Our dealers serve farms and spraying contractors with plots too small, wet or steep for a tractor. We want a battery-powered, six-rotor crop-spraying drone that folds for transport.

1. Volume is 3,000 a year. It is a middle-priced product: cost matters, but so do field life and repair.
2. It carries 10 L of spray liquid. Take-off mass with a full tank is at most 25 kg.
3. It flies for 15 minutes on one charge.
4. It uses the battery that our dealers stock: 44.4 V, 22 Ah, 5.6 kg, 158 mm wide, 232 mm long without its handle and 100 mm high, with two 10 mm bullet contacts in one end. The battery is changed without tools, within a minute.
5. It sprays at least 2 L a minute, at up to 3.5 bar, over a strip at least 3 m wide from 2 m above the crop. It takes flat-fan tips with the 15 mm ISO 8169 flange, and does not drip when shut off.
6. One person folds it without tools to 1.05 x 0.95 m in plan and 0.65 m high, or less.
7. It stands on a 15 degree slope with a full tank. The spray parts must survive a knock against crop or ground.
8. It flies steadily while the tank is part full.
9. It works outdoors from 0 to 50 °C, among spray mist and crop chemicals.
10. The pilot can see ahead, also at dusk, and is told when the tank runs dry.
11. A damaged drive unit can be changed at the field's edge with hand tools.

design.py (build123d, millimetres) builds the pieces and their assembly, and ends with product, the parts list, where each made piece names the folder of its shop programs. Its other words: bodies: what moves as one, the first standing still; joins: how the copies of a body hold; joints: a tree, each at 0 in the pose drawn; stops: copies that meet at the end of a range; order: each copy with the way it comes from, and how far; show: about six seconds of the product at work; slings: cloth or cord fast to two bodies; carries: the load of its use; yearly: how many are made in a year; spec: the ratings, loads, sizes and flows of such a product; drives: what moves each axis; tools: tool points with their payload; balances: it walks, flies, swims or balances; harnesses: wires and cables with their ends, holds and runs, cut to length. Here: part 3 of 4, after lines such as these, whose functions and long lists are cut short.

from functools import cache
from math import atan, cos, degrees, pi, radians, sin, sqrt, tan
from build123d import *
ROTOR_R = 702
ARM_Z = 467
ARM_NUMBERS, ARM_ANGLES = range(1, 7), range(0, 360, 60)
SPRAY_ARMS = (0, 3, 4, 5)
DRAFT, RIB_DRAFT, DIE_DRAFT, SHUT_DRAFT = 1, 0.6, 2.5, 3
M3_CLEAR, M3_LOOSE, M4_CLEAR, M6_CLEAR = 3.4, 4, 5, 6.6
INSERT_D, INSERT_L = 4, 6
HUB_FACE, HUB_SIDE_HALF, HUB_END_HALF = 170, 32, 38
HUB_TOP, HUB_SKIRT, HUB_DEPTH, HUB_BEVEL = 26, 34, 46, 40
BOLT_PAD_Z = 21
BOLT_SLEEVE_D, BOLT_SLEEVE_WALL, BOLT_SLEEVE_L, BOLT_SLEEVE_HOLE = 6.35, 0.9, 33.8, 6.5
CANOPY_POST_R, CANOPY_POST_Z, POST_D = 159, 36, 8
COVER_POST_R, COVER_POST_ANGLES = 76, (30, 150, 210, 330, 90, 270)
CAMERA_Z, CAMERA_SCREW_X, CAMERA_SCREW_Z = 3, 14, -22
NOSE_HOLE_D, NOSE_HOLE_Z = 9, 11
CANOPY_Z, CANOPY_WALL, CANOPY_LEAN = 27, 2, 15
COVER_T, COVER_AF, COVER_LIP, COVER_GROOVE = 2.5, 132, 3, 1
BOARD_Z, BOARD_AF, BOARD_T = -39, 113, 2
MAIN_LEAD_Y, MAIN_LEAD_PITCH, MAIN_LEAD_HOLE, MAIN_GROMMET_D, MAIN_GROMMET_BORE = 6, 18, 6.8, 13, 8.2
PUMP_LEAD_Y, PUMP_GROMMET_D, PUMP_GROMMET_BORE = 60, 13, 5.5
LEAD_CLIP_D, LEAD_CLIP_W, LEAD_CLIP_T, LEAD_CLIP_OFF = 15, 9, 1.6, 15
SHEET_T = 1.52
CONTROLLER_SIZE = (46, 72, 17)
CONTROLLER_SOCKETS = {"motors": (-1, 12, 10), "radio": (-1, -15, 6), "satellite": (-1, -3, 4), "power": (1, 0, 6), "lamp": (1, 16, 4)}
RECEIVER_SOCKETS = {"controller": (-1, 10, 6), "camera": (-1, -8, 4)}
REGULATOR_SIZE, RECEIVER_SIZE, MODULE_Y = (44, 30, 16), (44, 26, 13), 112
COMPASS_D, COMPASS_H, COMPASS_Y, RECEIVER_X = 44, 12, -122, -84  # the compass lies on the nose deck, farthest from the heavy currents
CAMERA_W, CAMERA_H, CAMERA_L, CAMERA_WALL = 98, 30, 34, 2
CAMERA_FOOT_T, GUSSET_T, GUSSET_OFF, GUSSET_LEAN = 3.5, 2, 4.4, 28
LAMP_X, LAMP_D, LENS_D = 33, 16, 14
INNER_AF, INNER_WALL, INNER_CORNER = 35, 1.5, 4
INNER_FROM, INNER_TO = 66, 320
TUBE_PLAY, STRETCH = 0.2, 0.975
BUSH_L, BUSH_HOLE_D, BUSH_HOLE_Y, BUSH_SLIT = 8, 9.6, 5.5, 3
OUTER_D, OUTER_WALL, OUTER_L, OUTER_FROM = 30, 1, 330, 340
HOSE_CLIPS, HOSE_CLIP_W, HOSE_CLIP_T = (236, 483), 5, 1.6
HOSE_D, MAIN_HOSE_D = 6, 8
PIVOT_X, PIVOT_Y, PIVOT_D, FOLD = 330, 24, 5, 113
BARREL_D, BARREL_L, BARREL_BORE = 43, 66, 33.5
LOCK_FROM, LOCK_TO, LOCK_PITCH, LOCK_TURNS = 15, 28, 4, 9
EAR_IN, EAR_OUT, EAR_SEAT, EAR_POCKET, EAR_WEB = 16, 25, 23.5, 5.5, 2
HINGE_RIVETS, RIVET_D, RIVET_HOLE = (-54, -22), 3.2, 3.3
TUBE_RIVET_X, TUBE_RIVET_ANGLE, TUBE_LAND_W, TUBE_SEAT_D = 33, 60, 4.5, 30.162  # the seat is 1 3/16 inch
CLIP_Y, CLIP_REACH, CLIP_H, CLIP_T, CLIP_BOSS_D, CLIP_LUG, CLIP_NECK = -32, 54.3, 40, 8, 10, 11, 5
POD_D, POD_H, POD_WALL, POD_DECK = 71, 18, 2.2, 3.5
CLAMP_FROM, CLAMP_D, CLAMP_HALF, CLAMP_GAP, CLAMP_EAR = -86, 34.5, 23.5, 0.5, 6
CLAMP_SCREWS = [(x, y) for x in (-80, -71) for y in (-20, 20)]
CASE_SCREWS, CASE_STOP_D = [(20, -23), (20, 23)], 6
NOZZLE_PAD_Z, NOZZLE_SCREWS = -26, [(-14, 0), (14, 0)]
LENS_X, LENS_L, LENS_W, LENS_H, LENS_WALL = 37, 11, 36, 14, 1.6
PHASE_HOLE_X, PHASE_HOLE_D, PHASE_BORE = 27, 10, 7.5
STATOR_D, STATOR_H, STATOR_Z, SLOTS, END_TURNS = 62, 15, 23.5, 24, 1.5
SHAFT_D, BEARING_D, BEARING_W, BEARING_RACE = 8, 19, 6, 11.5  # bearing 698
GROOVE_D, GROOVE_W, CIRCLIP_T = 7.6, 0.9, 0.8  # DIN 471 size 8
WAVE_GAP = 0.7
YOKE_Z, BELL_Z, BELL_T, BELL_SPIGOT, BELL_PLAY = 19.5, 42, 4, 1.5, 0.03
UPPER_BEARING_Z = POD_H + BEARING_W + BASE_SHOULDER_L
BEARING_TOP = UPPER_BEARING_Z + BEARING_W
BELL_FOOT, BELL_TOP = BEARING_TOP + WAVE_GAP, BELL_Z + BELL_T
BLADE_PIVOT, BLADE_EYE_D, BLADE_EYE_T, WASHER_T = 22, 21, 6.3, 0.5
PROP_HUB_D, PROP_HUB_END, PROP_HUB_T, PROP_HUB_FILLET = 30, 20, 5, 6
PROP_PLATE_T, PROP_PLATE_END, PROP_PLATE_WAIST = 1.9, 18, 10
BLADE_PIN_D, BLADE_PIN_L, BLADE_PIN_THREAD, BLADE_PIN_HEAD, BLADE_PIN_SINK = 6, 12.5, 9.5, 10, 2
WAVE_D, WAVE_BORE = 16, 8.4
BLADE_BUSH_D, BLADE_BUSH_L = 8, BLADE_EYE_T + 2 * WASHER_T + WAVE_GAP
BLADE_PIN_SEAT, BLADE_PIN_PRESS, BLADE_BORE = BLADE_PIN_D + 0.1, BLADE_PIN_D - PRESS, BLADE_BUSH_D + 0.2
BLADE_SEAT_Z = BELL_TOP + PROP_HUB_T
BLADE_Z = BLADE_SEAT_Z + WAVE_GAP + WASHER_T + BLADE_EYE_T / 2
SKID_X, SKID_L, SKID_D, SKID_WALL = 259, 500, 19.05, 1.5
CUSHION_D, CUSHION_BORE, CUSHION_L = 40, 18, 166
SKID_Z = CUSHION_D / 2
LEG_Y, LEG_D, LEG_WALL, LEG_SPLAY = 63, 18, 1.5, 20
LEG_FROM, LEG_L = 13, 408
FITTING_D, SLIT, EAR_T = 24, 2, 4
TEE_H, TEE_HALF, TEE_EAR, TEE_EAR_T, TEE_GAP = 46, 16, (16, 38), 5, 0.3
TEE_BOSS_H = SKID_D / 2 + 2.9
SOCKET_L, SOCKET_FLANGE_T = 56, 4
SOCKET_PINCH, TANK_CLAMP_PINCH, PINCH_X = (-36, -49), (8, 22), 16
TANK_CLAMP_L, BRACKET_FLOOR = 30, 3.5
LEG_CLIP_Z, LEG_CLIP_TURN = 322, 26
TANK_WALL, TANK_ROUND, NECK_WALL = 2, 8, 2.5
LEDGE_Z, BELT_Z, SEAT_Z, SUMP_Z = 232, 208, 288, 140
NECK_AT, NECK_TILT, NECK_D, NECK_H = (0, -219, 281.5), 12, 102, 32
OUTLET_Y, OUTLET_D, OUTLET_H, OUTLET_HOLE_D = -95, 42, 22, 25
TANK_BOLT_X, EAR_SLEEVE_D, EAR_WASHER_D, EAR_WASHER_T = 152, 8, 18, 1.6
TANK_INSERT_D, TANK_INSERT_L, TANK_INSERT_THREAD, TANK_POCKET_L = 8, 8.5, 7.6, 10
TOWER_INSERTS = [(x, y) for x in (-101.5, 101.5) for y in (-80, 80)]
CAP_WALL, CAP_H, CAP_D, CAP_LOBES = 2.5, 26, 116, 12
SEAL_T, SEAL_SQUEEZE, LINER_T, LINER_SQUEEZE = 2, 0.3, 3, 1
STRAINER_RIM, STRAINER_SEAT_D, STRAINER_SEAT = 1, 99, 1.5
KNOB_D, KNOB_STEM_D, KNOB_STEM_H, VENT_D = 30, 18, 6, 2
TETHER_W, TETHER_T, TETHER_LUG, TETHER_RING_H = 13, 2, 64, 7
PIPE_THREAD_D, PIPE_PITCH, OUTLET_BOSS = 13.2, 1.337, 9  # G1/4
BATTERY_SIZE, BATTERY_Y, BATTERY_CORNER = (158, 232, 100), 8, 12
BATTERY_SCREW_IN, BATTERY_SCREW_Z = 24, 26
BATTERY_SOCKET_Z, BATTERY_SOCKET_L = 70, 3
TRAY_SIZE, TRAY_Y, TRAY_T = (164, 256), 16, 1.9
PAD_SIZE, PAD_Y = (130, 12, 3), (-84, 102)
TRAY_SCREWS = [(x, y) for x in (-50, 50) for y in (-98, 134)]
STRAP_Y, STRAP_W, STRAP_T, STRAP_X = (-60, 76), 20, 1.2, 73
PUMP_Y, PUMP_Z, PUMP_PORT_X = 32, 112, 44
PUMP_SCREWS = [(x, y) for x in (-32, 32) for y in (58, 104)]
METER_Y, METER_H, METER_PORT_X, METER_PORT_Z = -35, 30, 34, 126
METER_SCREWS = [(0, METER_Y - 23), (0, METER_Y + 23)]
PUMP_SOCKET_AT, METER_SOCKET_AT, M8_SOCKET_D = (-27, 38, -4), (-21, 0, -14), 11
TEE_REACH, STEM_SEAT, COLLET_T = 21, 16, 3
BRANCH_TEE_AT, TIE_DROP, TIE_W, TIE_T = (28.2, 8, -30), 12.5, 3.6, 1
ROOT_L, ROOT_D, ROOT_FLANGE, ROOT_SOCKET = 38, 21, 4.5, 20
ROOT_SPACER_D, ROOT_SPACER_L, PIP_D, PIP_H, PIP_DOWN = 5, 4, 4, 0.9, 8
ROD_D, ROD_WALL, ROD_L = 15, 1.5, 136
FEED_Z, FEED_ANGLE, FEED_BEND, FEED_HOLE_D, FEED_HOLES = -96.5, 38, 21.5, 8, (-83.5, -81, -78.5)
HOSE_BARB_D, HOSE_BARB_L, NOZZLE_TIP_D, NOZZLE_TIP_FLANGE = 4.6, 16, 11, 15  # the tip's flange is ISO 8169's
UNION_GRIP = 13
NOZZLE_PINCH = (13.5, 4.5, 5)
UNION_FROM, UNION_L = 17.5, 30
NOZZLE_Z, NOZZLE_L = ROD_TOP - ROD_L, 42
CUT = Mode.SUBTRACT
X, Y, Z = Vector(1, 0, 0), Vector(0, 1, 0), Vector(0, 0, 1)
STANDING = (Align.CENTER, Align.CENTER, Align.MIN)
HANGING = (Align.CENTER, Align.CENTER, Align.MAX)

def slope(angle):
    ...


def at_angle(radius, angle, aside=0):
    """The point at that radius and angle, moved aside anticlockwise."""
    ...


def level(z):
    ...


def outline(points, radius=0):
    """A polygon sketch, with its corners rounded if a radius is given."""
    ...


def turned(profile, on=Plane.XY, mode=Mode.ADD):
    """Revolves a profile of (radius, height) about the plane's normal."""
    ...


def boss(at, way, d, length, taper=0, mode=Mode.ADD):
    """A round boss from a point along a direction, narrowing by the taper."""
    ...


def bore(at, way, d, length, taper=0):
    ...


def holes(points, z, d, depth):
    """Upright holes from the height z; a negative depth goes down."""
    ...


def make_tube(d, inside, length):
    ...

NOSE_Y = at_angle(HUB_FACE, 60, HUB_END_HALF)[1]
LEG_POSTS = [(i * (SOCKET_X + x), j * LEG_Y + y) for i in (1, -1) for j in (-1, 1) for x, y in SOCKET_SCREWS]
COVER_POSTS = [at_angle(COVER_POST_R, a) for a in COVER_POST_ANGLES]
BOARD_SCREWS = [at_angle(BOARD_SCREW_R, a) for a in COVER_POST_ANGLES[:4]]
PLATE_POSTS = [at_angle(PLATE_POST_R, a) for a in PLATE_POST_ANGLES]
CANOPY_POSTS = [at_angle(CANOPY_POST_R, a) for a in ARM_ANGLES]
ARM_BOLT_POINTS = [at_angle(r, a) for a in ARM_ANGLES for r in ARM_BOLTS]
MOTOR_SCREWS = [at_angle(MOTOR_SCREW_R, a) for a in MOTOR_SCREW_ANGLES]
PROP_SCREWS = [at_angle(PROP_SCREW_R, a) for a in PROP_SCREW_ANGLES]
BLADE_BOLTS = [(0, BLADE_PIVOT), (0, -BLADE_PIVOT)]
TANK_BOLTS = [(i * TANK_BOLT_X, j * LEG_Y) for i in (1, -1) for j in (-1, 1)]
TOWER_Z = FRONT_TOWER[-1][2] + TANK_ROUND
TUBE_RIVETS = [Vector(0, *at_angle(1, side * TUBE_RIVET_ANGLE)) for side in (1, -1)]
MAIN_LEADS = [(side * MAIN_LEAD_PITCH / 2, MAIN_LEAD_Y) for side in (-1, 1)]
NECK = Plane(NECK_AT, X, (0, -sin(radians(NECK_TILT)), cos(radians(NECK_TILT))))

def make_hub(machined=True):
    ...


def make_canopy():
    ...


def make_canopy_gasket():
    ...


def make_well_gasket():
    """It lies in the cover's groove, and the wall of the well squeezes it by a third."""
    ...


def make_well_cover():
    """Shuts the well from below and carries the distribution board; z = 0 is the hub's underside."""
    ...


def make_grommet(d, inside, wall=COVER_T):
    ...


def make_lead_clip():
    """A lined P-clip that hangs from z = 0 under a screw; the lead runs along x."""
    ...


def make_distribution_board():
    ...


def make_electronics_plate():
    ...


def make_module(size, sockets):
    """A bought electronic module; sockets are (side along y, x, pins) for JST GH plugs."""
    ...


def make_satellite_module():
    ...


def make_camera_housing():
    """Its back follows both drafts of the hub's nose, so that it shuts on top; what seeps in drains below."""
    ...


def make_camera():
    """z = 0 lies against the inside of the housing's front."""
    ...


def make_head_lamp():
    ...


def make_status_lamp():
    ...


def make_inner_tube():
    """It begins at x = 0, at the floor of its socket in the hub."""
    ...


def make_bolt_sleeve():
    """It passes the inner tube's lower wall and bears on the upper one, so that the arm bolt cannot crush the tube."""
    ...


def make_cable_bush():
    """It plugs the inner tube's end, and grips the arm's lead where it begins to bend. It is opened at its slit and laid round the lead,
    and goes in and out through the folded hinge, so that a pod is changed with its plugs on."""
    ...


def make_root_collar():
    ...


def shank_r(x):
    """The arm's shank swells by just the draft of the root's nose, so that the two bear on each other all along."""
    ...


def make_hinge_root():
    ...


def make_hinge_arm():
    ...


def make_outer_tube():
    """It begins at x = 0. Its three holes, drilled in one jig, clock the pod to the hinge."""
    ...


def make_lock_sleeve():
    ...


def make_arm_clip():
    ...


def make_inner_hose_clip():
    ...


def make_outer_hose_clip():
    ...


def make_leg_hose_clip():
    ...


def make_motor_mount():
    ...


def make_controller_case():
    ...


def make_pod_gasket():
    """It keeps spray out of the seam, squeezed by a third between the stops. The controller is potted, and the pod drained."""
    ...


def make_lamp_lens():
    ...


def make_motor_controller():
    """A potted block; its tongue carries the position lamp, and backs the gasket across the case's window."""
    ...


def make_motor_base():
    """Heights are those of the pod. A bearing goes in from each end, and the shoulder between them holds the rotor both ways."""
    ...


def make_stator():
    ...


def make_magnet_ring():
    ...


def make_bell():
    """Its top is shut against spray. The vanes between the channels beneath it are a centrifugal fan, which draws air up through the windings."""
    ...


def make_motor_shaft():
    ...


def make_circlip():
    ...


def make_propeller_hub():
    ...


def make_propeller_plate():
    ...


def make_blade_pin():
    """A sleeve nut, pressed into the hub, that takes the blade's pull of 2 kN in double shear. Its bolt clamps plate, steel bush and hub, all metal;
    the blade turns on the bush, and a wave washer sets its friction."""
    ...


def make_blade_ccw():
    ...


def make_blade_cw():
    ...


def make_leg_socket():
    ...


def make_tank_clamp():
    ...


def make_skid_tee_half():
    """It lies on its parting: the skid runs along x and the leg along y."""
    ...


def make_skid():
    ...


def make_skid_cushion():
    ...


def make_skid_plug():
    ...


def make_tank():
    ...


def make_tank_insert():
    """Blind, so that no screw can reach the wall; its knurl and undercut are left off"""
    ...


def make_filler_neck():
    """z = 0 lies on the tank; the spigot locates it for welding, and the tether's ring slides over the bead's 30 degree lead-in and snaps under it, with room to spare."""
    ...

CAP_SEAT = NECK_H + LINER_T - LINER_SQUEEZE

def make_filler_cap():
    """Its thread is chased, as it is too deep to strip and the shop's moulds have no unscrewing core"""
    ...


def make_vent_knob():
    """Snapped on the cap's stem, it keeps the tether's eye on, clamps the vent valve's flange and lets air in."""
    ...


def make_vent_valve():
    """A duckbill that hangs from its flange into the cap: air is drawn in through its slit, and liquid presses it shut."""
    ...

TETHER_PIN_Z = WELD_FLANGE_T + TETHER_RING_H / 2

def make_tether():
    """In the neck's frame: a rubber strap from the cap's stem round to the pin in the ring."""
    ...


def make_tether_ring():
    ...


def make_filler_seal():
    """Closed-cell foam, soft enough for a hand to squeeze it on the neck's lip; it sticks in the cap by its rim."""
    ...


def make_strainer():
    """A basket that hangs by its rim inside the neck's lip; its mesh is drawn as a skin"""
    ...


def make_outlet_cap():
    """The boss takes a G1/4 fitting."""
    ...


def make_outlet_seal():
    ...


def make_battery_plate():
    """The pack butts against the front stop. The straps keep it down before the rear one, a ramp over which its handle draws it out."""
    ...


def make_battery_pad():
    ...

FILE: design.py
def make_battery():
    width, length, height = BATTERY_SIZE
    with BuildPart() as pack:
        with BuildSketch(Plane.XZ):
            with Locations((0, height / 2)):
                RectangleRounded(width, height, BATTERY_CORNER)
        extrude(amount=length / 2, both=True)
        chamfer(pack.edges().filter_by(Plane.XZ), 2)
        with BuildSketch(Plane.XZ.offset(length / 2)):
            with Locations((0, height / 2)):
                with GridLocations(0, 28, 1, 3):
                    Rectangle(width - 10, 2.5)
                with GridLocations(64, 0, 2, 1):
                    Rectangle(2.5, height - 10)
        extrude(amount=-1.5, mode=CUT)
        with Locations((0, length / 2, 8)):
            Box(110, 26, 30, align=(Align.CENTER, Align.MIN, Align.MIN))
            Box(86, 16, 30, align=(Align.CENTER, Align.MIN, Align.MIN), mode=CUT)
        for side in (1, -1):
            boss((side * MAIN_LEAD_PITCH / 2, length / 2, BATTERY_SOCKET_Z), Y, 15, BATTERY_SOCKET_L)
        for side in (1, -1):
            for y in (-1, 1):
                bore((side * width / 2, y * (length / 2 - BATTERY_SCREW_IN), BATTERY_SCREW_Z), X * -side, 8, 2)
                boss((side * (width / 2 - 2), y * (length / 2 - BATTERY_SCREW_IN), BATTERY_SCREW_Z), X * side, 6, 1.6, 20)
    return pack.part


def make_battery_strap():
    """Round the pack, through the plate's slots and under the plate; z = 0 is the pack's underside."""
    width, _, height = BATTERY_SIZE
    with BuildPart() as strap:
        with BuildSketch(Plane.XZ):
            for grow, mode in ((STRAP_T, Mode.ADD), (0, CUT)):
                with Locations((0, height / 2)):
                    RectangleRounded(width + 2 * grow, height + 2 * grow, BATTERY_CORNER + grow, mode=mode)
                with Locations((0, 5)):
                    Rectangle(2 * (STRAP_X - 1 + grow), 2 * (5 + PAD_SIZE[2] + TRAY_T + grow), mode=mode)
        extrude(amount=STRAP_W / 2, both=True)
    return strap.part


# Spray system

def make_pump():
    """On its axis, which runs along y; the ports are at y = 0."""
    foot = SUMP_Z - PUMP_Z
    with BuildPart() as pump:
        with BuildSketch(Plane.XZ.offset(18)):
            RectangleRounded(54, 50, 10)
        extrude(amount=-38)
        boss((0, 20, 0), Y, 46, 68)
        for x, z in ((-21, -19), (21, -19), (-21, 19), (21, 19)):
            boss((x, -18, z), -Y, 6, 2)
        boss((0, -18, 0), -Y, 28, 4, 15)
        boss(PUMP_SOCKET_AT, X, M8_SOCKET_D, 8)
        boss((-PUMP_PORT_X, 0, 0), X, 15, 2 * PUMP_PORT_X)
        with Locations((0, 49, foot)):
            Box(76, 56, 3, align=HANGING)
            Box(24, 56, 9, align=HANGING)
        bore((-PUMP_PORT_X, 0, 0), X, 6, 2 * PUMP_PORT_X)
        bore((0, 44, 0), Y, 41, 36)
        bore((0, 10, 0), Y, 6.06, 78)
        bore((0, 22, 0), Y, 20, 10)
        holes([(x, y - PUMP_Y) for x, y in PUMP_SCREWS], foot, M4_CLEAR, -3)
    return pump.part


def make_pump_rotor():
    """Bell, shaft and the eccentric that works the diaphragm."""
    with BuildPart() as rotor:
        boss((0, 10.1, 0), Y, 6, 74.8)
        boss((0, 45, 0), Y, 40, 34)
        boss((1.5, 23, 0), Y, 14, 8)
    return rotor.part


def make_flow_meter():
    """It hangs from z = 0; in at the side, out below through a G1/4 thread."""
    port = METER_PORT_Z - SUMP_Z
    with BuildPart() as meter:
        Cylinder(17, METER_H, align=HANGING)
        with BuildSketch():
            SlotCenterToCenter(2 * (METER_SCREWS[1][1] - METER_Y), 11, rotation=90)
        extrude(amount=-3)
        boss((0, 0, port), X, 15, METER_PORT_X)
        boss(METER_SOCKET_AT, X, M8_SOCKET_D, 8)
        bore((0, 0, port), X, 6, METER_PORT_X)
        bore((0, 0, -METER_H), Z, 8, METER_H + port + 3)
        bore((0, 0, -METER_H), Z, PIPE_THREAD_D, 9)
        holes([(x, y - METER_Y) for x, y in METER_SCREWS], 0, M4_CLEAR, -3)
    return meter.part


def make_fitting(ports, threaded=False):
    """A push-in fitting; ports are (direction, hose), and a threaded one has a G1/4 stem along z."""
    with BuildPart() as fitting:
        Box(15, 15, 15)
        fillet(fitting.edges().filter_by(Axis.X), 2.5)
        for way, hose in ports:
            boss((0, 0, 0), way, hose + 5.5, TEE_REACH - COLLET_T)
        if threaded:
            with BuildSketch(level(5)):
                RegularPolygon(8.5, 6, major_radius=False)
            extrude(amount=STEM_SEAT - 5)
            boss((0, 0, STEM_SEAT), Z, PIPE_THREAD_D, 8)
            bore((0, 0, -4), Z, 7, STEM_SEAT + 12)
        for way, hose in ports:
            bore(way * -3.2, way, hose - 2, TEE_REACH + 3.2)
    return fitting.part


def make_collet(hose):
    """The release ring at a push-in fitting's mouth."""
    return make_tube(hose + 6.5, hose - 2, COLLET_T)


def make_cable_tie():
    """In a leg socket's frame: round its collar, its ears and the stem of the tee that lies against them."""
    x, y, _ = BRANCH_TEE_AT
    girth = [at_angle(FITTING_D / 2 + 0.1, a) for a in range(95, 300, 15)] + [(PINCH_X + 4.6, -EAR_T - SLIT / 2 - 0.1)]
    girth += [(x + u, y + v) for u, v in (at_angle(MAIN_HOSE_D / 2 + 2.8, a) for a in range(-55, 100, 15))]
    with BuildPart() as tie:
        with BuildSketch():
            add(outline(girth))
            offset(amount=TIE_T, kind=Kind.INTERSECTION)
            add(outline(girth), mode=CUT)
        extrude(amount=TIE_W / 2, both=True)
    return tie.part


def make_nozzle_root():
    """A rubber stalk that lets the rod give way when it is struck; it hangs from z = 0, and two pips catch in the rod."""
    with BuildPart() as root:
        with BuildSketch():
            SlotCenterToCenter(2 * NOZZLE_SCREWS[1][0], 11)
            Circle(ROOT_D / 2 + 1)
        extrude(amount=-ROOT_FLANGE)
        boss((0, 0, 0), -Z, ROOT_D, ROOT_L, DRAFT)
        bore((0, 0, -ROOT_L), Z, ROD_D * STRETCH, ROOT_SOCKET)
        bore((0, 0, 0), -Z, 11, ROOT_L - ROOT_SOCKET - 3, DRAFT)
        holes(NOZZLE_SCREWS, 0, ROOT_SPACER_D, -ROOT_FLANGE)
        for way in (Y, -Y):
            boss(way * ROD_D / 2 + Z * (ROOT_SOCKET - ROOT_L - PIP_DOWN), -way, PIP_D, PIP_H, 20)
    return root.part


def make_nozzle_rod():
    with BuildPart() as rod:
        add(make_tube(ROD_D, ROD_D - 2 * ROD_WALL, ROD_L))
        for z in FEED_HOLES:
            bore((0, 0, z - NOZZLE_Z), -X, FEED_HOLE_D, ROD_D)
        bore((0, -ROD_D, ROD_L - PIP_DOWN), Y, PIP_D, 2 * ROD_D)
    return rod.part


FEED_WAY = Vector(-cos(radians(FEED_ANGLE)), 0, sin(radians(FEED_ANGLE)))
FEED_KNEE = Vector(-FEED_BEND * (1 - FEED_WAY.Z), 0, FEED_Z - FEED_BEND * FEED_WAY.X)


def make_rod_hose():
    """In the pod's frame: from the union in through the rod's side and down to the nozzle."""
    with BuildPart() as hose:
        with BuildLine():
            Line((0, 0, NOZZLE_Z), (0, 0, FEED_Z))
            TangentArc((0, 0, FEED_Z), FEED_KNEE, tangent=Z)
            Line(FEED_KNEE, FEED_KNEE + FEED_WAY * (UNION_FROM + UNION_GRIP))
        with BuildSketch(level(NOZZLE_Z)):
            Circle(HOSE_D / 2)
            Circle(HOSE_D / 2 - 1, mode=CUT)
        sweep()
    return hose.part


def make_hose_union():
    length = UNION_L - COLLET_T
    with BuildPart() as union:
        turned([(HOSE_D / 2, 0), (5.7, 0), (5.7, 10), (4.7, 12), (4.7, length - 12), (5.7, length - 10), (5.7, length),
                (HOSE_D / 2 - 1, length), (HOSE_D / 2 - 1, UNION_GRIP), (HOSE_D / 2, UNION_GRIP)])
    return union.part


def make_nozzle_body():
    """z = 0 is the rod's lower end. The side cap holds the anti-drip diaphragm. The hose is pushed on its barb first;
    the rod then slides down over it into the slit collar, which a screw draws shut."""
    with BuildPart() as body:
        turned([(0, -NOZZLE_L), (8, -NOZZLE_L), (8, -27), (10, -25), (10, -8), (8, -6), (8, -2), (11, 0), (11, 10), (0, 10)])
        turned([(0, 0), (9, 0), (9, 10), (15, 11), (15, 24), (11, 28), (9, 38), (0, 39)], Plane((0, 0, -17), z_dir=-X))
        with Locations((NOZZLE_PINCH[0] - 1, 0, NOZZLE_PINCH[2])):
            Box(9, 2 * NOZZLE_PINCH[1], 8)
        bore((0, 0, 0), Z, ROD_D, 10)
        Box(20, SLIT / 2, 10, align=(Align.MIN, Align.CENTER, Align.MIN), mode=CUT)
        bore(NOZZLE_PINCH, -Y, M3_CLEAR, 2 * NOZZLE_PINCH[1])
        stem, barb = HOSE_D / 2 - 1, HOSE_BARB_D / 2
        turned([(0, 0), (stem, 0), (stem, HOSE_BARB_L - 10), (barb, HOSE_BARB_L - 10), (stem, HOSE_BARB_L - 5), (barb, HOSE_BARB_L - 5), (stem - 0.2, HOSE_BARB_L), (0, HOSE_BARB_L)])
        bore((0, 0, HOSE_BARB_L), -Z, HOSE_D - 3, HOSE_BARB_L)
        bore((0, 0, 0), -Z, HOSE_D - 2.4, NOZZLE_L)
    return body.part


def make_nozzle_cap():
    """The winged quarter-turn cap; z = 0 is the body's end. Its hole is round, so that the tip can be turned in it before it is locked."""
    with BuildPart() as cap:
        turned([(0, -13), (7, -13), (10, -12), (12.5, -4), (12.5, 9), (0, 9)])
        extrude(Plane.YZ * outline([(-12, 7), (-18, 3), (-18, -6), (-9, -10), (9, -10), (18, -6), (18, 3), (12, 7)], 1.5), 2, both=True)
        bore((0, 0, 0), Z, 16, 9)
        bore((0, 0, 0), -Z, NOZZLE_TIP_FLANGE, 5)
        bore((0, 0, 0), -Z, NOZZLE_TIP_D, 13)
    return cap.part


def make_nozzle_tip():
    """The flat-fan tip with its gasket and strainer; its slit, and so its fan, lies along x."""
    r, flange = NOZZLE_TIP_D / 2, NOZZLE_TIP_FLANGE / 2
    with BuildPart() as tip:
        turned([(0, -17), (r - 1.5, -17), (r, -13), (r, -5), (flange, -5), (flange, 0), (0, 0)])
        bore((0, 0, 0), -Z, HOSE_D - 2, 14)
        bore((0, 0, 0), -Z, 1.5, 17)
        with Locations((0, 0, -17)):
            Box(NOZZLE_TIP_D, 1.6, 3, mode=CUT)
    return tip.part


# Standard parts

def make_cap_screw(d, length):
    head = {3: 5.5, 4: 7, 5: 8.5, 6: 10}[d]
    with BuildPart() as screw:
        turned([(0, -length), (d / 2, -length), (d / 2, 0), (head / 2, 0), (head / 2, d), (0, d)])
        with BuildSketch(level(d)):
            RegularPolygon(0.4 * d, 6, major_radius=False)
        extrude(amount=-d / 2, mode=CUT)
    return screw.part


def make_round_head_screw(d, length, head, height):
    with BuildPart() as screw:
        turned([(0, -length), (d / 2, -length), (d / 2, 0), (head / 2, 0), (head / 2, 0.3 * height), (0.3 * head, height), (0, height)])
    return screw.part


def make_rivet(grip):
    """As set through a half of the hinge and its tube."""
    head = [(RIVET_D / 2, 0), (2.8, 0), (2, 1.2), (0, 1.9)]
    with BuildPart() as rivet:
        turned([(r, -grip - z) for r, z in reversed(head)] + head)
    return rivet.part

def make_lock_nut(d):
    flats, height = {3: (5.5, 4), 4: (7, 5), 5: (8, 6.2), 6: (10, 7)}[d]
    with BuildPart() as nut:
        with BuildSketch():
            RegularPolygon(flats / 2, 6, major_radius=False)
        extrude(amount=0.65 * height)
        Cylinder(flats / 2 - 0.3, height, align=STANDING)
        Cylinder(d / 2, height, align=STANDING, mode=CUT)
    return nut.part


def make_insert():
    with BuildPart() as insert:
        turned([(1.5, 0), (INSERT_D / 2, 0), (INSERT_D / 2, -INSERT_L), (1.5, -INSERT_L)])
    return insert.part


# Places

def aim(at, way, x=None):
    """A place whose z axis points that way."""
    return Location(Plane(origin=at, x_dir=x, z_dir=way))


def on_each(frames, *places):
    return [frame * place for frame in frames for place in places]


def pattern(points, z, way=Z):
    return [aim((x, y, z), way, X) for x, y in points]


def up_leg(z):
    return Pos(0, 0, (z - SKID_Z) / cos(radians(LEG_SPLAY)))


def pinches(heights, start, side):
    """On one drafted face of a collar's ears."""
    return [aim((PINCH_X, side * (SLIT / 2 + EAR_T + 0.5 - abs(z - start) * slope(RIB_DRAFT)), z), Y * side, Z) for z in heights]


HUB = Pos(0, 0, ARM_Z)
ARMS = [HUB * Rot(0, 0, angle) for angle in ARM_ANGLES]
HINGES = on_each(ARMS, Pos(PIVOT_X, 0, 0))
PODS = on_each(ARMS, Pos(ROTOR_R, 0, 0))
SPRAY_PODS = [PODS[k] for k in SPRAY_ARMS]
NOZZLE_TIPS = [PODS[k] * Pos(0, 0, NOZZLE_Z - NOZZLE_L) * Rot(0, 0, -ARM_ANGLES[k]) for k in SPRAY_ARMS]  # every fan lies across the line of flight
NOZZLE_COLLARS = on_each(SPRAY_PODS, Pos(0, 0, NOZZLE_Z) * aim(NOZZLE_PINCH, Y, Z))
BLADES = [Pos(x, y, BLADE_Z) * Rot(0, 0, turn) for (x, y), turn in zip(BLADE_BOLTS, (90, -90))]
PROP_PLATE_Z = BLADE_Z + BLADE_EYE_T / 2 + WASHER_T
LEGS = [Pos(i * SKID_X, j * LEG_Y, SKID_Z) * Rot(0, 0, 90 - 90 * i) * Rot(0, -LEG_SPLAY, 0) for i in (1, -1) for j in (-1, 1)]
LEG_SOCKETS = on_each(LEGS, up_leg(ARM_Z - HUB_DEPTH))
TANK_CLAMPS = on_each(LEGS, up_leg(LEDGE_Z))
TEE_FRONTS = on_each(LEGS, aim((0, 0, 0), X, Y))
TEE_BACKS = on_each(LEGS, aim((0, 0, 0), -X, -Y))
TEE_EARS = pattern([TEE_EAR, (-TEE_EAR[0], TEE_EAR[1])], TEE_EAR_T + TEE_GAP)
TEE_BOSS = Pos(0, 0, TEE_BOSS_H)
SKID_ENDS = [aim((i * SKID_X, j * SKID_L / 2, SKID_Z), Y * j) for i in (1, -1) for j in (-1, 1)]
COVER = HUB * Pos(0, 0, -HUB_DEPTH)
LEAD_CLIP = COVER * Rot(0, 0, COVER_POST_ANGLES[1]) * Pos(COVER_POST_R, 0, -COVER_T)
COVER_SCREWS = [COVER * aim((x, y, -COVER_T - LEAD_CLIP_T * (k == 1)), -Z) for k, (x, y) in enumerate(COVER_POSTS)]
DECK = HUB * Pos(0, 0, HUB_TOP)
RECEIVER = DECK * Pos(RECEIVER_X, 0, SHEET_T)
CAMERA = HUB * Pos(0, -NOSE_Y, 0) * Rot(90 + DRAFT, 0, 0) * Pos(0, CAMERA_Z, 0)
TAIL = HUB * Pos(0, NOSE_Y, 0) * Rot(0, 0, 180) * Rot(90 - DRAFT, 0, 0) * Pos(0, NOSE_HOLE_Z + 2, 0)
FILLER = NECK.location
TANK_INSERTS = pattern(TRAY_SCREWS, SEAT_Z) + pattern(PUMP_SCREWS + METER_SCREWS, SUMP_Z, -Z) + pattern(TOWER_INSERTS, TOWER_Z)
OUTLET = Pos(0, OUTLET_Y, SUMP_Z - OUTLET_H - SEAL_T + SEAL_SQUEEZE)
ELBOW = OUTLET * Pos(0, 0, -OUTLET_BOSS - STEM_SEAT)
PUMP = Pos(0, PUMP_Y, PUMP_Z)
MAIN_TEE = Pos(0, METER_Y, SUMP_Z - METER_H - STEM_SEAT)
FRONT_LEGS = ((0, 1), (2, -1))  # which of the legs, and the side along its y that faces aft
LEG_CLIPS = [LEGS[k] * up_leg(LEG_CLIP_Z) * Rot(0, 0, aft * LEG_CLIP_TURN) for k, aft in FRONT_LEGS]
BRANCH_TEES = [LEG_SOCKETS[k] * Pos(BRANCH_TEE_AT[0], aft * BRANCH_TEE_AT[1], BRANCH_TEE_AT[2]) * Rot(0, 0, aft * 90) for k, aft in FRONT_LEGS]
TEE_TIES = [LEG_SOCKETS[k] * Pos(0, 0, BRANCH_TEE_AT[2] - TIE_DROP) * Rot(90 - 90 * aft, 0, 0) for k, aft in FRONT_LEGS]
UNION = aim(FEED_KNEE + FEED_WAY * UNION_FROM, FEED_WAY)
BATTERY = Pos(0, BATTERY_Y, SEAT_Z + TRAY_T + PAD_SIZE[2])
ARM_NUT_Z = INNER_AF / 2 - INNER_WALL - BOLT_SLEEVE_L


def mouth(way):
    return aim(way * (TEE_REACH - COLLET_T), way)


def copies(piece, places):
    return [piece.moved(place) for place in places]


if __name__ == "__main__":
    assembly = Compound(children=[
        HUB * make_hub(),  # Hub-1
        *copies(make_insert(), on_each([HUB], *pattern(CANOPY_POSTS, CANOPY_POST_Z), *pattern(PLATE_POSTS, HUB_TOP), *pattern(LEG_POSTS + COVER_POSTS, -HUB_DEPTH, -Z))),  # Hub insert
        HUB * make_canopy(),  # Canopy-1
        DECK * make_canopy_gasket(),  # Canopy gasket-1
        *copies(make_round_head_screw(3, 8, 5.7, 1.65), on_each([HUB], *pattern(CANOPY_POSTS, CANOPY_POST_Z + CANOPY_WALL))),  # Canopy screw
        COVER * make_well_cover(),  # Well cover-1
        *copies(make_cap_screw(3, 8), COVER_SCREWS),  # Cover screw
        LEAD_CLIP * make_lead_clip(),  # Main lead clip-1
        *copies(make_grommet(MAIN_GROMMET_D, MAIN_GROMMET_BORE), on_each([COVER], *pattern(MAIN_LEADS, 0))),  # Main lead grommet
        COVER * Pos(0, 0, -COVER_GROOVE) * make_well_gasket(),  # Well gasket-1
        COVER * Pos(0, PUMP_LEAD_Y) * make_grommet(PUMP_GROMMET_D, PUMP_GROMMET_BORE),  # Pump lead grommet-1
        HUB * Pos(0, 0, BOARD_Z) * make_distribution_board(),  # Distribution board-1
        *copies(make_round_head_screw(2.9, 9.5, 5.5, 2.4), on_each([HUB], *pattern(BOARD_SCREWS, BOARD_Z + BOARD_T))),  # Board screw
        DECK * make_electronics_plate(),  # Electronics plate-1
        *copies(make_cap_screw(3, 8), on_each([DECK], *pattern(PLATE_POSTS, SHEET_T))),  # Plate screw
        DECK * Pos(0, 0, SHEET_T) * make_module(CONTROLLER_SIZE, CONTROLLER_SOCKETS.values()),  # Flight controller-1
        DECK * Pos(0, MODULE_Y) * make_module(REGULATOR_SIZE, []),  # Voltage regulator-1
        RECEIVER * make_module(RECEIVER_SIZE, RECEIVER_SOCKETS.values()),  # Radio receiver-1
        DECK * Pos(0, COMPASS_Y) * make_satellite_module(),  # Satellite module-1
        CAMERA * make_camera_housing(),  # Camera housing-1
        CAMERA * Pos(0, 0, CAMERA_L - CAMERA_WALL) * make_camera(),  # Camera-1
        *copies(make_head_lamp(), on_each([CAMERA], *pattern([(-LAMP_X, 0), (LAMP_X, 0)], CAMERA_L - CAMERA_WALL))),  # Head lamp
        *copies(make_round_head_screw(2.9, 9.5, 5.5, 2.4), [CAMERA * Pos(i * CAMERA_SCREW_X, CAMERA_SCREW_Z, CAMERA_FOOT_T) for i in (1, -1)]),  # Camera screw
        TAIL * make_status_lamp(),  # Status lamp-1
        *copies(make_inner_tube(), on_each(ARMS, Pos(INNER_FROM, 0, 0))),  # Inner tube
        *copies(make_cap_screw(4, 45), on_each([HUB], *pattern(ARM_BOLT_POINTS, BOLT_PAD_Z))),  # Arm bolt
        *copies(make_bolt_sleeve(), on_each([HUB], *pattern(ARM_BOLT_POINTS, ARM_NUT_Z))),  # Bolt sleeve
        *copies(make_lock_nut(4), on_each([HUB], *pattern(ARM_BOLT_POINTS, ARM_NUT_Z, -Z))),  # Arm nut
        *copies(make_cable_bush(), on_each(ARMS, aim((INNER_TO - BUSH_L, 0, 0), X, Y))),  # Cable bush
        *copies(make_root_collar(), on_each(ARMS, aim((HUB_FACE, 0, 0), X, Y))),  # Root collar
        *copies(make_inner_hose_clip(), on_each(ARMS, aim((HOSE_CLIPS[0], 0, 0), X, -Z))),  # Inner hose clip
        *copies(make_hinge_root(), HINGES),  # Hinge root
        *copies(make_rivet((BARREL_D - INNER_AF) / 2 + INNER_WALL), on_each(HINGES, *[aim(X * x + way * BARREL_D / 2, way) for way in (Z, Y, -Z, -Y) for x in HINGE_RIVETS])),  # Hinge rivet
        *copies(make_hinge_arm(), HINGES),  # Hinge arm
        *copies(make_cap_screw(PIVOT_D, 55), on_each(HINGES, Pos(0, PIVOT_Y, EAR_SEAT))),  # Pivot bolt
        *copies(make_lock_nut(PIVOT_D), on_each(HINGES, aim((0, PIVOT_Y, -EAR_SEAT), -Z))),  # Pivot nut
        *copies(make_lock_sleeve(), on_each(HINGES, aim((LOCK_FROM, 0, 0), X, Y))),  # Lock sleeve
        *copies(make_arm_clip(), on_each(HINGES, aim((0, CLIP_Y, 0), Y, -X))),  # Arm clip
        *copies(make_cap_screw(4, 40), on_each(HINGES, Pos(0, CLIP_Y, CLIP_H / 2))),  # Clip bolt
        *copies(make_outer_tube(), on_each(ARMS, Pos(OUTER_FROM, 0, 0))),  # Outer tube
        *copies(make_rivet(4.1), on_each(HINGES, *[aim(X * TUBE_RIVET_X + way * shank_r(TUBE_RIVET_X), way) for way in TUBE_RIVETS])),  # Tube rivet
        *copies(make_outer_hose_clip(), on_each(ARMS, aim((HOSE_CLIPS[1], 0, 0), X, -Z))),  # Outer hose clip
        *copies(make_motor_mount(), PODS),  # Motor mount
        *copies(make_grommet(PHASE_HOLE_D, PHASE_BORE, POD_DECK), on_each(PODS, Pos(PHASE_HOLE_X, 0, POD_H))),  # Phase grommet
        *copies(make_controller_case(), on_each(PODS, Rot(180, 0, 0))),  # Controller case
        *copies(make_pod_gasket(), on_each(PODS, Pos(0, 0, -CLAMP_GAP))),  # Pod gasket
        *copies(make_cap_screw(3, 12), on_each(PODS, *pattern(CLAMP_SCREWS, CLAMP_EAR))),  # Clamp screw
        *copies(make_cap_screw(3, 25), on_each(PODS, *pattern(CASE_SCREWS, -POD_H, -Z))),  # Case screw
        *copies(make_motor_controller(), on_each(PODS, Pos(0, 0, POD_WALL - POD_H))),  # Motor controller
        *copies(make_lamp_lens(), on_each(PODS, Pos(LENS_X, 0, 0) * Rot(0, DIE_DRAFT, 0) * aim((0, 0, CLAMP_GAP - LENS_H / 2 - 0.1), X, Y))),  # Lamp lens
        *copies(make_motor_base(), PODS),  # Motor base
        *copies(make_cap_screw(3, 8), on_each(PODS, *pattern(MOTOR_SCREWS, POD_H - POD_DECK, -Z))),  # Motor screw
        *copies(make_tube(BEARING_D, BEARING_RACE + TUBE_PLAY, BEARING_W), on_each(PODS, Pos(0, 0, POD_H), Pos(0, 0, UPPER_BEARING_Z))),  # Bearing outer ring
        *copies(make_tube(BEARING_RACE, SHAFT_D, BEARING_W), on_each(PODS, Pos(0, 0, POD_H), Pos(0, 0, UPPER_BEARING_Z))),  # Bearing inner ring
        *copies(make_stator(), on_each(PODS, Pos(0, 0, STATOR_Z))),  # Motor stator
        *copies(make_magnet_ring(), on_each(PODS, Pos(0, 0, YOKE_Z))),  # Motor rotor
        *copies(make_tube(BEARING_RACE - 0.5, SHAFT_D + TUBE_PLAY, WAVE_GAP), on_each(PODS, Pos(0, 0, BEARING_TOP))),  # Preload washer
        *copies(make_bell(), PODS),  # Bell
        *copies(make_motor_shaft(), PODS),  # Motor shaft
        *copies(make_circlip(), on_each(PODS, Pos(0, 0, POD_H - GROOVE_W + 0.05))),  # Circlip
        *copies(make_propeller_hub(), on_each(PODS, Pos(0, 0, BELL_TOP))),  # Propeller hub
        *copies(make_cap_screw(3, 10), on_each(PODS, *pattern(PROP_SCREWS, BELL_TOP + PROP_HUB_T))),  # Propeller screw
        *copies(make_blade_cw(), on_each(PODS[0::2], *BLADES)),  # Blade CW
        *copies(make_blade_ccw(), on_each(PODS[1::2], *BLADES)),  # Blade CCW
        *copies(make_tube(PROP_PLATE_END, BLADE_BORE, WASHER_T), on_each(PODS, *pattern(BLADE_BOLTS, BLADE_SEAT_Z + WAVE_GAP), *pattern(BLADE_BOLTS, PROP_PLATE_Z - WASHER_T))),  # Friction washer
        *copies(make_tube(WAVE_D, WAVE_BORE, WAVE_GAP), on_each(PODS, *pattern(BLADE_BOLTS, BLADE_SEAT_Z))),  # Wave washer
        *copies(make_tube(BLADE_BUSH_D, BLADE_PIN_SEAT, BLADE_BUSH_L), on_each(PODS, *pattern(BLADE_BOLTS, BLADE_SEAT_Z))),  # Blade bush
        *copies(make_propeller_plate(), on_each(PODS, Pos(0, 0, PROP_PLATE_Z))),  # Propeller plate
        *copies(make_blade_pin(), on_each(PODS, *pattern(BLADE_BOLTS, BELL_TOP + BLADE_PIN_SINK))),  # Blade pin
        *copies(make_round_head_screw(4, 8, 7.6, 2.2), on_each(PODS, *pattern(BLADE_BOLTS, PROP_PLATE_Z + PROP_PLATE_T))),  # Blade bolt
        *copies(make_leg_socket(), LEG_SOCKETS),  # Leg socket
        *copies(make_cap_screw(3, 10), on_each([COVER], *pattern(LEG_POSTS, -SOCKET_FLANGE_T, -Z))),  # Socket screw
        *copies(make_tube(LEG_D, LEG_D - 2 * LEG_WALL, LEG_L), on_each(LEGS, Pos(0, 0, LEG_FROM))),  # Leg
        *copies(make_leg_hose_clip(), LEG_CLIPS),  # Leg hose clip
        *copies(make_tank_clamp(), TANK_CLAMPS),  # Tank clamp
        *copies(make_cap_screw(3, 16), on_each(LEG_SOCKETS, *pinches(SOCKET_PINCH, 10, 1)) + on_each(TANK_CLAMPS, *pinches(TANK_CLAMP_PINCH, -10, 1)) + on_each(TEE_FRONTS, *TEE_EARS)),  # Pinch screw
        *copies(make_lock_nut(3), on_each(LEG_SOCKETS, *pinches(SOCKET_PINCH, 10, -1)) + on_each(TANK_CLAMPS, *pinches(TANK_CLAMP_PINCH, -10, -1)) + on_each(TEE_BACKS, *TEE_EARS)),  # Pinch nut
        *copies(make_skid_tee_half(), TEE_FRONTS + TEE_BACKS),  # Skid tee half
        *copies(make_cap_screw(3, 30), on_each(TEE_FRONTS, TEE_BOSS)),  # Skid bolt
        *copies(make_lock_nut(3), on_each(TEE_BACKS, TEE_BOSS)),  # Skid nut
        *copies(make_skid(), [Pos(0, LEG_Y, 0) * leg * aim((0, 0, 0), Y, X) for leg in LEGS[0::2]]),  # Skid
        *copies(make_skid_cushion(), on_each(SKID_ENDS, Pos(0, 0, -CUSHION_L))),  # Skid cushion
        *copies(make_skid_plug(), SKID_ENDS),  # Skid plug
        make_tank(),  # Tank-1
        FILLER * make_filler_neck(),  # Filler neck-1
        *copies(make_cap_screw(6, 20), pattern(TANK_BOLTS, LEDGE_Z - 2 * TANK_WALL - EAR_WASHER_T, -Z)),  # Tank bolt
        *copies(make_tube(EAR_WASHER_D, 6.4, EAR_WASHER_T), pattern(TANK_BOLTS, LEDGE_Z - 2 * TANK_WALL, -Z)),  # Tank washer
        *copies(make_tube(EAR_SLEEVE_D, 6.2, 2 * TANK_WALL), pattern(TANK_BOLTS, LEDGE_Z, -Z)),  # Ear sleeve
        *copies(make_lock_nut(6), pattern(TANK_BOLTS, LEDGE_Z + BRACKET_FLOOR)),  # Tank nut
        *copies(make_tank_insert(), TANK_INSERTS),  # Tank insert
        FILLER * Pos(0, 0, NECK_H - STRAINER_SEAT) * make_strainer(),  # Strainer-1
        FILLER * Pos(0, 0, CAP_SEAT) * make_filler_cap(),  # Filler cap-1
        FILLER * Pos(0, 0, CAP_SEAT - LINER_T) * make_filler_seal(),  # Filler seal-1
        FILLER * Pos(0, 0, CAP_SEAT + CAP_WALL + 1 + TETHER_T + 0.3) * make_vent_knob(),  # Vent knob-1
        FILLER * Pos(0, 0, CAP_SEAT + CAP_WALL + 1 + KNOB_STEM_H) * make_vent_valve(),  # Vent valve-1
        FILLER * make_tether(),  # Tether-1
        FILLER * Pos(0, 0, TETHER_PIN_Z - TETHER_RING_H / 2) * make_tether_ring(),  # Tether ring-1
        FILLER * aim((TETHER_W / 2 + 3.36, -TETHER_LUG, TETHER_PIN_Z), X) * make_cap_screw(3, 25),  # Tether pin-1
        FILLER * aim((-TETHER_W / 2 - 3.36, -TETHER_LUG, TETHER_PIN_Z), -X) * make_lock_nut(3),  # Tether nut-1
        OUTLET * make_outlet_cap(),  # Outlet cap-1
        OUTLET * make_outlet_seal(),  # Outlet seal-1
        ELBOW * make_fitting([(-X, MAIN_HOSE_D)], True),  # Outlet elbow-1
        Pos(0, 0, SEAT_Z) * make_battery_plate(),  # Battery plate-1
        *copies(make_round_head_screw(4, 8, 7.6, 2.2), pattern(TRAY_SCREWS, SEAT_Z + TRAY_T)),  # Tray screw
        *copies(make_battery_pad(), [Pos(0, y, SEAT_Z + TRAY_T) for y in PAD_Y]),  # Battery pad
        BATTERY * make_battery(),  # Battery-1
        *copies(make_battery_strap(), [BATTERY * Pos(0, y - BATTERY_Y) for y in STRAP_Y]),  # Strap
        PUMP * make_pump(),  # Pump-1
        PUMP * make_pump_rotor(),  # Pump rotor-1
        Pos(0, METER_Y, SUMP_Z) * make_flow_meter(),  # Flow meter-1
        *copies(make_cap_screw(4, 10), pattern(PUMP_SCREWS + METER_SCREWS, SUMP_Z - 3, -Z)),  # Pump screw
        MAIN_TEE * make_fitting([(X, MAIN_HOSE_D), (-X, MAIN_HOSE_D)], True),  # Main tee-1
        *copies(make_fitting([(X, HOSE_D), (-X, HOSE_D), (-Z, MAIN_HOSE_D)]), BRANCH_TEES),  # Reducing tee
        *copies(make_cable_tie(), TEE_TIES),  # Cable tie
        *copies(make_collet(MAIN_HOSE_D), [ELBOW * mouth(-X), MAIN_TEE * mouth(X), MAIN_TEE * mouth(-X), *on_each(BRANCH_TEES, mouth(-Z))]),  # Large collet
        *copies(make_collet(HOSE_D), on_each(BRANCH_TEES, mouth(X), mouth(-X)) + on_each(SPRAY_PODS, UNION * Pos(0, 0, UNION_L - COLLET_T))),  # Small collet
        *copies(make_nozzle_root(), on_each(SPRAY_PODS, Pos(0, 0, NOZZLE_PAD_Z))),  # Nozzle root
        *copies(make_tube(ROOT_SPACER_D, 3.2, ROOT_SPACER_L), on_each(SPRAY_PODS, *pattern(NOZZLE_SCREWS, NOZZLE_PAD_Z, -Z))),  # Root spacer
        *copies(make_tube(7, 3.2, WASHER_T), on_each(SPRAY_PODS, *pattern(NOZZLE_SCREWS, NOZZLE_PAD_Z - ROOT_SPACER_L, -Z))),  # Root washer
        *copies(make_cap_screw(3, 10), on_each(SPRAY_PODS, *pattern(NOZZLE_SCREWS, NOZZLE_PAD_Z - ROOT_SPACER_L - WASHER_T, -Z))),  # Root screw
        *copies(make_nozzle_rod(), on_each(SPRAY_PODS, Pos(0, 0, NOZZLE_Z))),  # Nozzle rod
        *copies(make_rod_hose(), SPRAY_PODS),  # Rod hose
        *copies(make_hose_union(), on_each(SPRAY_PODS, UNION)),  # Hose union
        *copies(make_nozzle_body(), on_each(SPRAY_PODS, Pos(0, 0, NOZZLE_Z))),  # Nozzle body
        *copies(make_nozzle_cap(), on_each(SPRAY_PODS, Pos(0, 0, NOZZLE_Z - NOZZLE_L))),  # Nozzle cap
        *copies(make_nozzle_tip(), NOZZLE_TIPS),  # Nozzle tip
        *copies(make_cap_screw(3, 16), NOZZLE_COLLARS),  # Collar screw
        *copies(make_lock_nut(3), on_each(NOZZLE_COLLARS, aim(Z * -2 * NOZZLE_PINCH[1], -Z, X))),  # Collar nut
    ])


# Bill of materials

def made(name, material, finish, **more):
    return name, {"folder": name.lower().replace(" ", "_"), "material": material, "finish": finish, **more}


def bought(name, sold_as, finish, material, grams, **more):
    return name, {"bought": sold_as, "finish": finish, "material": material, "grams": grams, **more}


def standard(sold_as, *names):
    return [(name, {"bought": sold_as, "finish": "stainless steel", "material": "stainless steel 304"}) for name in names]


def thread(male, d, pitch, start, end):
    return {"male": male, "d": d, "pitch": pitch, "from": list(start), "to": list(end)}


NYLON, BLACK, BLUE = "PA6-GF30", "#262628 plastic", "#2a24b4 plastic"
ANODISED, PAINTED = "black anodised", "#232325 paint"
MOTOR = "outrunner motor set 6215, 180 rpm/V, 12S, 24 slots, 28 poles"
PUMP_UNIT = "diaphragm pump 5 L/min, 3.5 bar, with brushless motor 44.4 V 60 W and driver"
CAMERA_UNIT = "FPV camera 2 MP with two LED lamps, 12 V 6 W"
NOZZLE_UNIT = "flat-fan nozzle 110-015 with anti-drip valve, strainer, hose barb, pinch collar and round-hole quarter-turn cap"
FITTINGS = "push-in fittings for 8 and 6 mm hose"  # each elbow, tee and union is sold by itself with its collets in it
STEM = [thread(True, PIPE_THREAD_D, PIPE_PITCH, Z * STEM_SEAT, Z * (STEM_SEAT + 8))]

PIECES = dict([
    made("Hub", NYLON, BLACK),
    made("Canopy", "ASA", "white plastic"),
    made("Canopy gasket", "foam", "black foam"),
    made("Well cover", NYLON + " V0", BLACK),
    made("Well gasket", "foam", "black foam"),
    made("Distribution board", "FR4", "black plastic"),
    made("Electronics plate", "aluminium 5052-H32", ANODISED),
    made("Camera housing", "ASA", BLACK),
    made("Inner tube", "aluminium 6061-T6", ANODISED),
    made("Bolt sleeve", "aluminium 6061-T6", "aluminium"),
    made("Cable bush", "rubber EPDM", "black rubber"),
    made("Root collar", "rubber EPDM", "black rubber"),
    made("Inner hose clip", "TPU", BLACK),
    made("Outer hose clip", "TPU", BLACK),
    made("Leg hose clip", "TPU", BLACK),
    made("Hinge root", NYLON, BLACK),
    made("Hinge arm", NYLON, BLACK),
    made("Lock sleeve", NYLON, BLACK),
    made("Arm clip", "PA6", BLACK),
    made("Motor mount", "aluminium A380", PAINTED),
    made("Controller case", "aluminium A380", PAINTED),
    made("Pod gasket", "foam", "black foam"),
    made("Lamp lens", "PC", "#7ce85a plastic"),
    made("Motor base", "aluminium 6061-T6", ANODISED),
    made("Bell", "aluminium 6061-T6", ANODISED),
    made("Motor shaft", "stainless steel 303", "stainless steel"),
    made("Propeller hub", "aluminium 6061-T6", ANODISED),
    made("Propeller plate", "aluminium 5052-H32", ANODISED),
    made("Blade CW", NYLON, "#303032 plastic"),
    made("Blade CCW", NYLON, "#303032 plastic"),
    made("Leg socket", NYLON, BLACK),
    made("Tank clamp", NYLON, BLACK),
    made("Skid tee half", NYLON, BLACK),
    made("Skid", "aluminium 6061-T6", ANODISED),
    made("Skid cushion", "foam", "black foam"),
    made("Skid plug", "rubber EPDM", "black rubber"),
    made("Tank", "HDPE", "white plastic"),
    made("Filler neck", "HDPE", "white plastic"),
    made("Filler cap", "PP", BLACK),
    made("Filler seal", "foam", "black foam"),
    made("Vent knob", "PP", BLACK),
    made("Tether", "rubber EPDM", "black rubber"),
    made("Tether ring", "PP", BLACK),
    made("Outlet cap", "PP", BLACK, threads=[thread(False, PIPE_THREAD_D, PIPE_PITCH, Z * -OUTLET_BOSS, Z * 0)]),
    made("Outlet seal", "silicone", "white rubber"),
    made("Battery plate", "aluminium 5052-H32", ANODISED),
    made("Nozzle root", "silicone", "black rubber"),
    made("Nozzle rod", "PVC", BLACK),
    bought("Outer tube", "carbon fibre tube 30 x 28 x 330, cut and drilled to order", "#333335 plastic", "carbon fibre", 47),
    bought("Leg", "carbon fibre tube 18 x 15 x 408", "#333335 plastic", "carbon fibre", 49),
    bought("Motor stator", MOTOR, "copper", "electrical steel M270-35A", 190),
    bought("Motor rotor", MOTOR, PAINTED, "steel", 88),
    bought("Motor controller", "potted field-oriented ESC 80 A, 12S, sensorless, with position lamp", BLACK, "epoxy", 45),
    bought("Circlip", "circlip DIN 471 8 x 0.8, stainless", "stainless steel", "stainless spring steel 301", 0.2, flexible=True),
    bought("Friction washer", "nylon shim washer 18 x 8.2 x 0.5", "white plastic", "PA6", 0.15),
    bought("Blade pin", "stainless sleeve nut M4, 6 x 12.5, hexagon socket", "stainless steel", "stainless steel 304", 2.9,
           threads=[thread(False, 4, 0.7, Z * BLADE_PIN_L, Z * (BLADE_PIN_L - BLADE_PIN_THREAD))]),
    bought("Blade bush", "stainless spacer 8 x 6.1 x 8", "stainless steel", "stainless steel 304", 1.4),
    bought("Wave washer", "single-wave spring washer 8.4 x 16 x 0.3, free height 1.6, 35 N at 0.7", "stainless steel", "stainless spring steel 301", 0.3),
    bought("Preload washer", "single-wave spring washer 8.2 x 11 x 0.2, free height 1.3, 8 N at 0.7", "stainless steel", "stainless spring steel 301", 0.07),

    bought("Phase grommet", "EPDM grommet 10 x 7.5", "black rubber", "rubber EPDM", 0.3),
    bought("Flight controller", "agricultural flight controller with IMU and barometer, 5 V 3 W", "dark grey paint", "aluminium", 90),
    bought("Voltage regulator", "power module 12S to 5 V 3 A and 12 V 2 A, fused", BLACK, "aluminium", 40),
    bought("Radio receiver", "2.4 GHz control, telemetry and video link, 12 V 3 W", BLACK, "ABS", 25),
    bought("Satellite module", "GNSS receiver with compass, 5 V 0.5 W", BLACK, "ABS", 30),
    bought("Status lamp", "RGB status lamp module 5 V 1 W, self-adhesive", "clear", "PC", 5),
    bought("Camera", CAMERA_UNIT, "black plastic", "ABS", 22),
    bought("Head lamp", CAMERA_UNIT, "#eef0c0 plastic", "PC", 5),
    bought("Main lead grommet", "EPDM sealing grommet 13 x 8.2", "black rubber", "rubber EPDM", 0.5),
    bought("Pump lead grommet", "EPDM sealing grommet 13 x 5.5", "black rubber", "rubber EPDM", 0.6),
    bought("Main lead clip", "rubber-lined P-clip DIN 3016 15 x 9", "stainless steel", "stainless steel 304", 3),
    bought("Battery", "LiPo battery pack 12S 44.4 V 22 Ah 25C in a hard case, with protection board, thermistor and anti-spark socket", "#1b1b1d plastic", "ABS", 5600),
    bought("Strap", "hook-and-loop strap 20 x 600", "black fabric", "fabric", 10),
    bought("Pump", PUMP_UNIT, BLACK, "PP", 300),
    bought("Pump rotor", PUMP_UNIT, "steel", "steel", 90),
    bought("Flow meter", "turbine flow meter 0.3 to 6 L/min, 5 V, push-in 8 to G1/4", "white plastic", "acetal (POM)", 35,
           threads=[thread(False, PIPE_THREAD_D, PIPE_PITCH, Z * -METER_H, Z * (9 - METER_H))]),
    bought("Outlet elbow", FITTINGS, BLACK, "acetal (POM)", 12, threads=STEM),
    bought("Main tee", FITTINGS, BLACK, "acetal (POM)", 15, threads=STEM),
    bought("Reducing tee", FITTINGS, BLACK, "acetal (POM)", 9),
    bought("Hose union", FITTINGS, BLACK, "acetal (POM)", 4),
    bought("Large collet", FITTINGS, BLUE, "acetal (POM)", 0.6),
    bought("Small collet", FITTINGS, BLUE, "acetal (POM)", 0.5),
    bought("Cable tie", "nylon cable tie 3.6 x 150", BLACK, "PA6", 0.7, flexible=True),
    bought("Rod hose", "PU hose 6x4, 140 long", "clear", "TPU", 2.6, tube=HOSE_D),
    bought("Nozzle body", NOZZLE_UNIT, BLACK, "PA6", 28),
    bought("Nozzle cap", NOZZLE_UNIT, "#17b41c plastic", "acetal (POM)", 7),
    bought("Nozzle tip", NOZZLE_UNIT, "#17b41c plastic", "acetal (POM)", 2),
    bought("Strainer", "tank strainer basket 98, 50 mesh", "white plastic", "PP", 14),
    # Closed-end blind rivets ISO 16585, set from outside; their smooth tails stand 3 inside the tubes, 2.5 and more from the lead
    *standard("RIVET 3.2x5.5", "Hinge rivet"),
    *standard("RIVET 3.2x4.1", "Tube rivet"),
    # Machine screws without a lock nut are bought with a nylon locking patch to DIN 267-28
    *standard("ISO7380 M3x8", "Canopy screw"),
    *standard("ISO7380 M4x8", "Blade bolt", "Tray screw"),
    *standard("ISO4762 M3x8", "Cover screw", "Plate screw", "Motor screw"),
    *standard("ISO4762 M4x10", "Pump screw"),
    *standard("ISO4762 M3x10", "Propeller screw", "Socket screw", "Root screw"),
    *standard("ISO4762 M3x12", "Clamp screw"),
    *standard("ISO4762 M3x16", "Pinch screw", "Collar screw"),
    *standard("ISO4762 M3x25", "Case screw", "Tether pin"),
    *standard("ISO4762 M3x30", "Skid bolt"),
    *standard("ISO4762 M4x40", "Clip bolt"),
    *standard("ISO4762 M4x45", "Arm bolt"),
    *standard("ISO4762 M5x55", "Pivot bolt"),
    *standard("ISO4762 M6x20", "Tank bolt"),
    *standard("TAPPING 2.9x9.5", "Board screw", "Camera screw"),
    *standard("ISO10511 M3", "Pinch nut", "Collar nut", "Skid nut", "Tether nut"),
    *standard("ISO10511 M4", "Arm nut"),
    *standard("ISO7040 M5", "Pivot nut"),
    *standard("ISO7040 M6", "Tank nut"),
    bought("Tank washer", "large washer ISO 7093 M6, 18 x 1.6, stainless", "stainless steel", "stainless steel 304", 2.8),
    bought("Ear sleeve", "stainless compression limiter 8 x 6.2 x 4", "stainless steel", "stainless steel 304", 0.6),
    bought("Vent valve", "FKM duckbill check valve 13 x 15 with flange 18, opening at 5 mbar", "black rubber", "rubber FKM", 1),
    *standard("ISO7089 M3", "Root washer"),
    bought("Root spacer", "stainless spacer 5 x 3.2 x 4", "stainless steel", "stainless steel 304", 0.4),
    bought("Battery pad", "self-adhesive EPDM strip 130 x 12 x 3", "black rubber", "rubber EPDM", 5.4),
    ("Hub insert", {"bought": "INSERT M3x6"}),
    bought("Tank insert", "blind heat-set insert for polyethylene M4, 8 x 8.5, knurled and undercut", "brass", "brass C360", 2.7,
           threads=[thread(False, 4, 0.7, Z * 0, Z * -TANK_INSERT_THREAD)]),
    *[(name, {"bought": "BEARING 698"}) for name in ("Bearing outer ring", "Bearing inner ring")],  # 698-2RS in stainless steel
])


# Bodies, joins, joints and order of assembly

def some(name, first, count):
    return [f"{name}-{n}" for n in range(first, first + count)]


def share(name, number, count):
    """The copies that belong to the arm or leg of that number."""
    return some(name, (number - 1) * count + 1, count)


def spot(frame, *point):
    return [round(v, 3) for v in (frame * Pos(*point)).position]


def heading(frame, way):
    return [round(v, 6) for v in (frame * Pos(way)).position - frame.position]


def put(names, way=None, travel=40, frame=HUB):
    step = {"put": [names] if isinstance(names, str) else names}
    return step if way is None else {**step, "from": heading(frame, way), "travel": travel}


def screw_on(name, frame, way, travel, lead):
    return {**put(name, way, travel, frame), "lead": lead, "at": spot(frame, 0, 0, 0)}


def group(name, *steps):
    return {"group": name, "steps": list(steps)}


def joint(name, on, frame, at, axis, kind="hinge", **more):
    return {"name": name, "type": kind, "on": on, "moves": name, "at": spot(frame, *at), "axis": heading(frame, axis), **more}


def blades_of(n):
    return share("Blade CW" if n % 2 else "Blade CCW", (n + 1) // 2, 2)


BODIES, JOINS, JOINTS, STOPS, ARM_STEPS, PROPELLER_STEPS, NOZZLE_STEPS, LEG_STEPS, CLAMP_STEPS = {"frame": ["Hub-1"]}, [], [], [], [], [], [], [], []
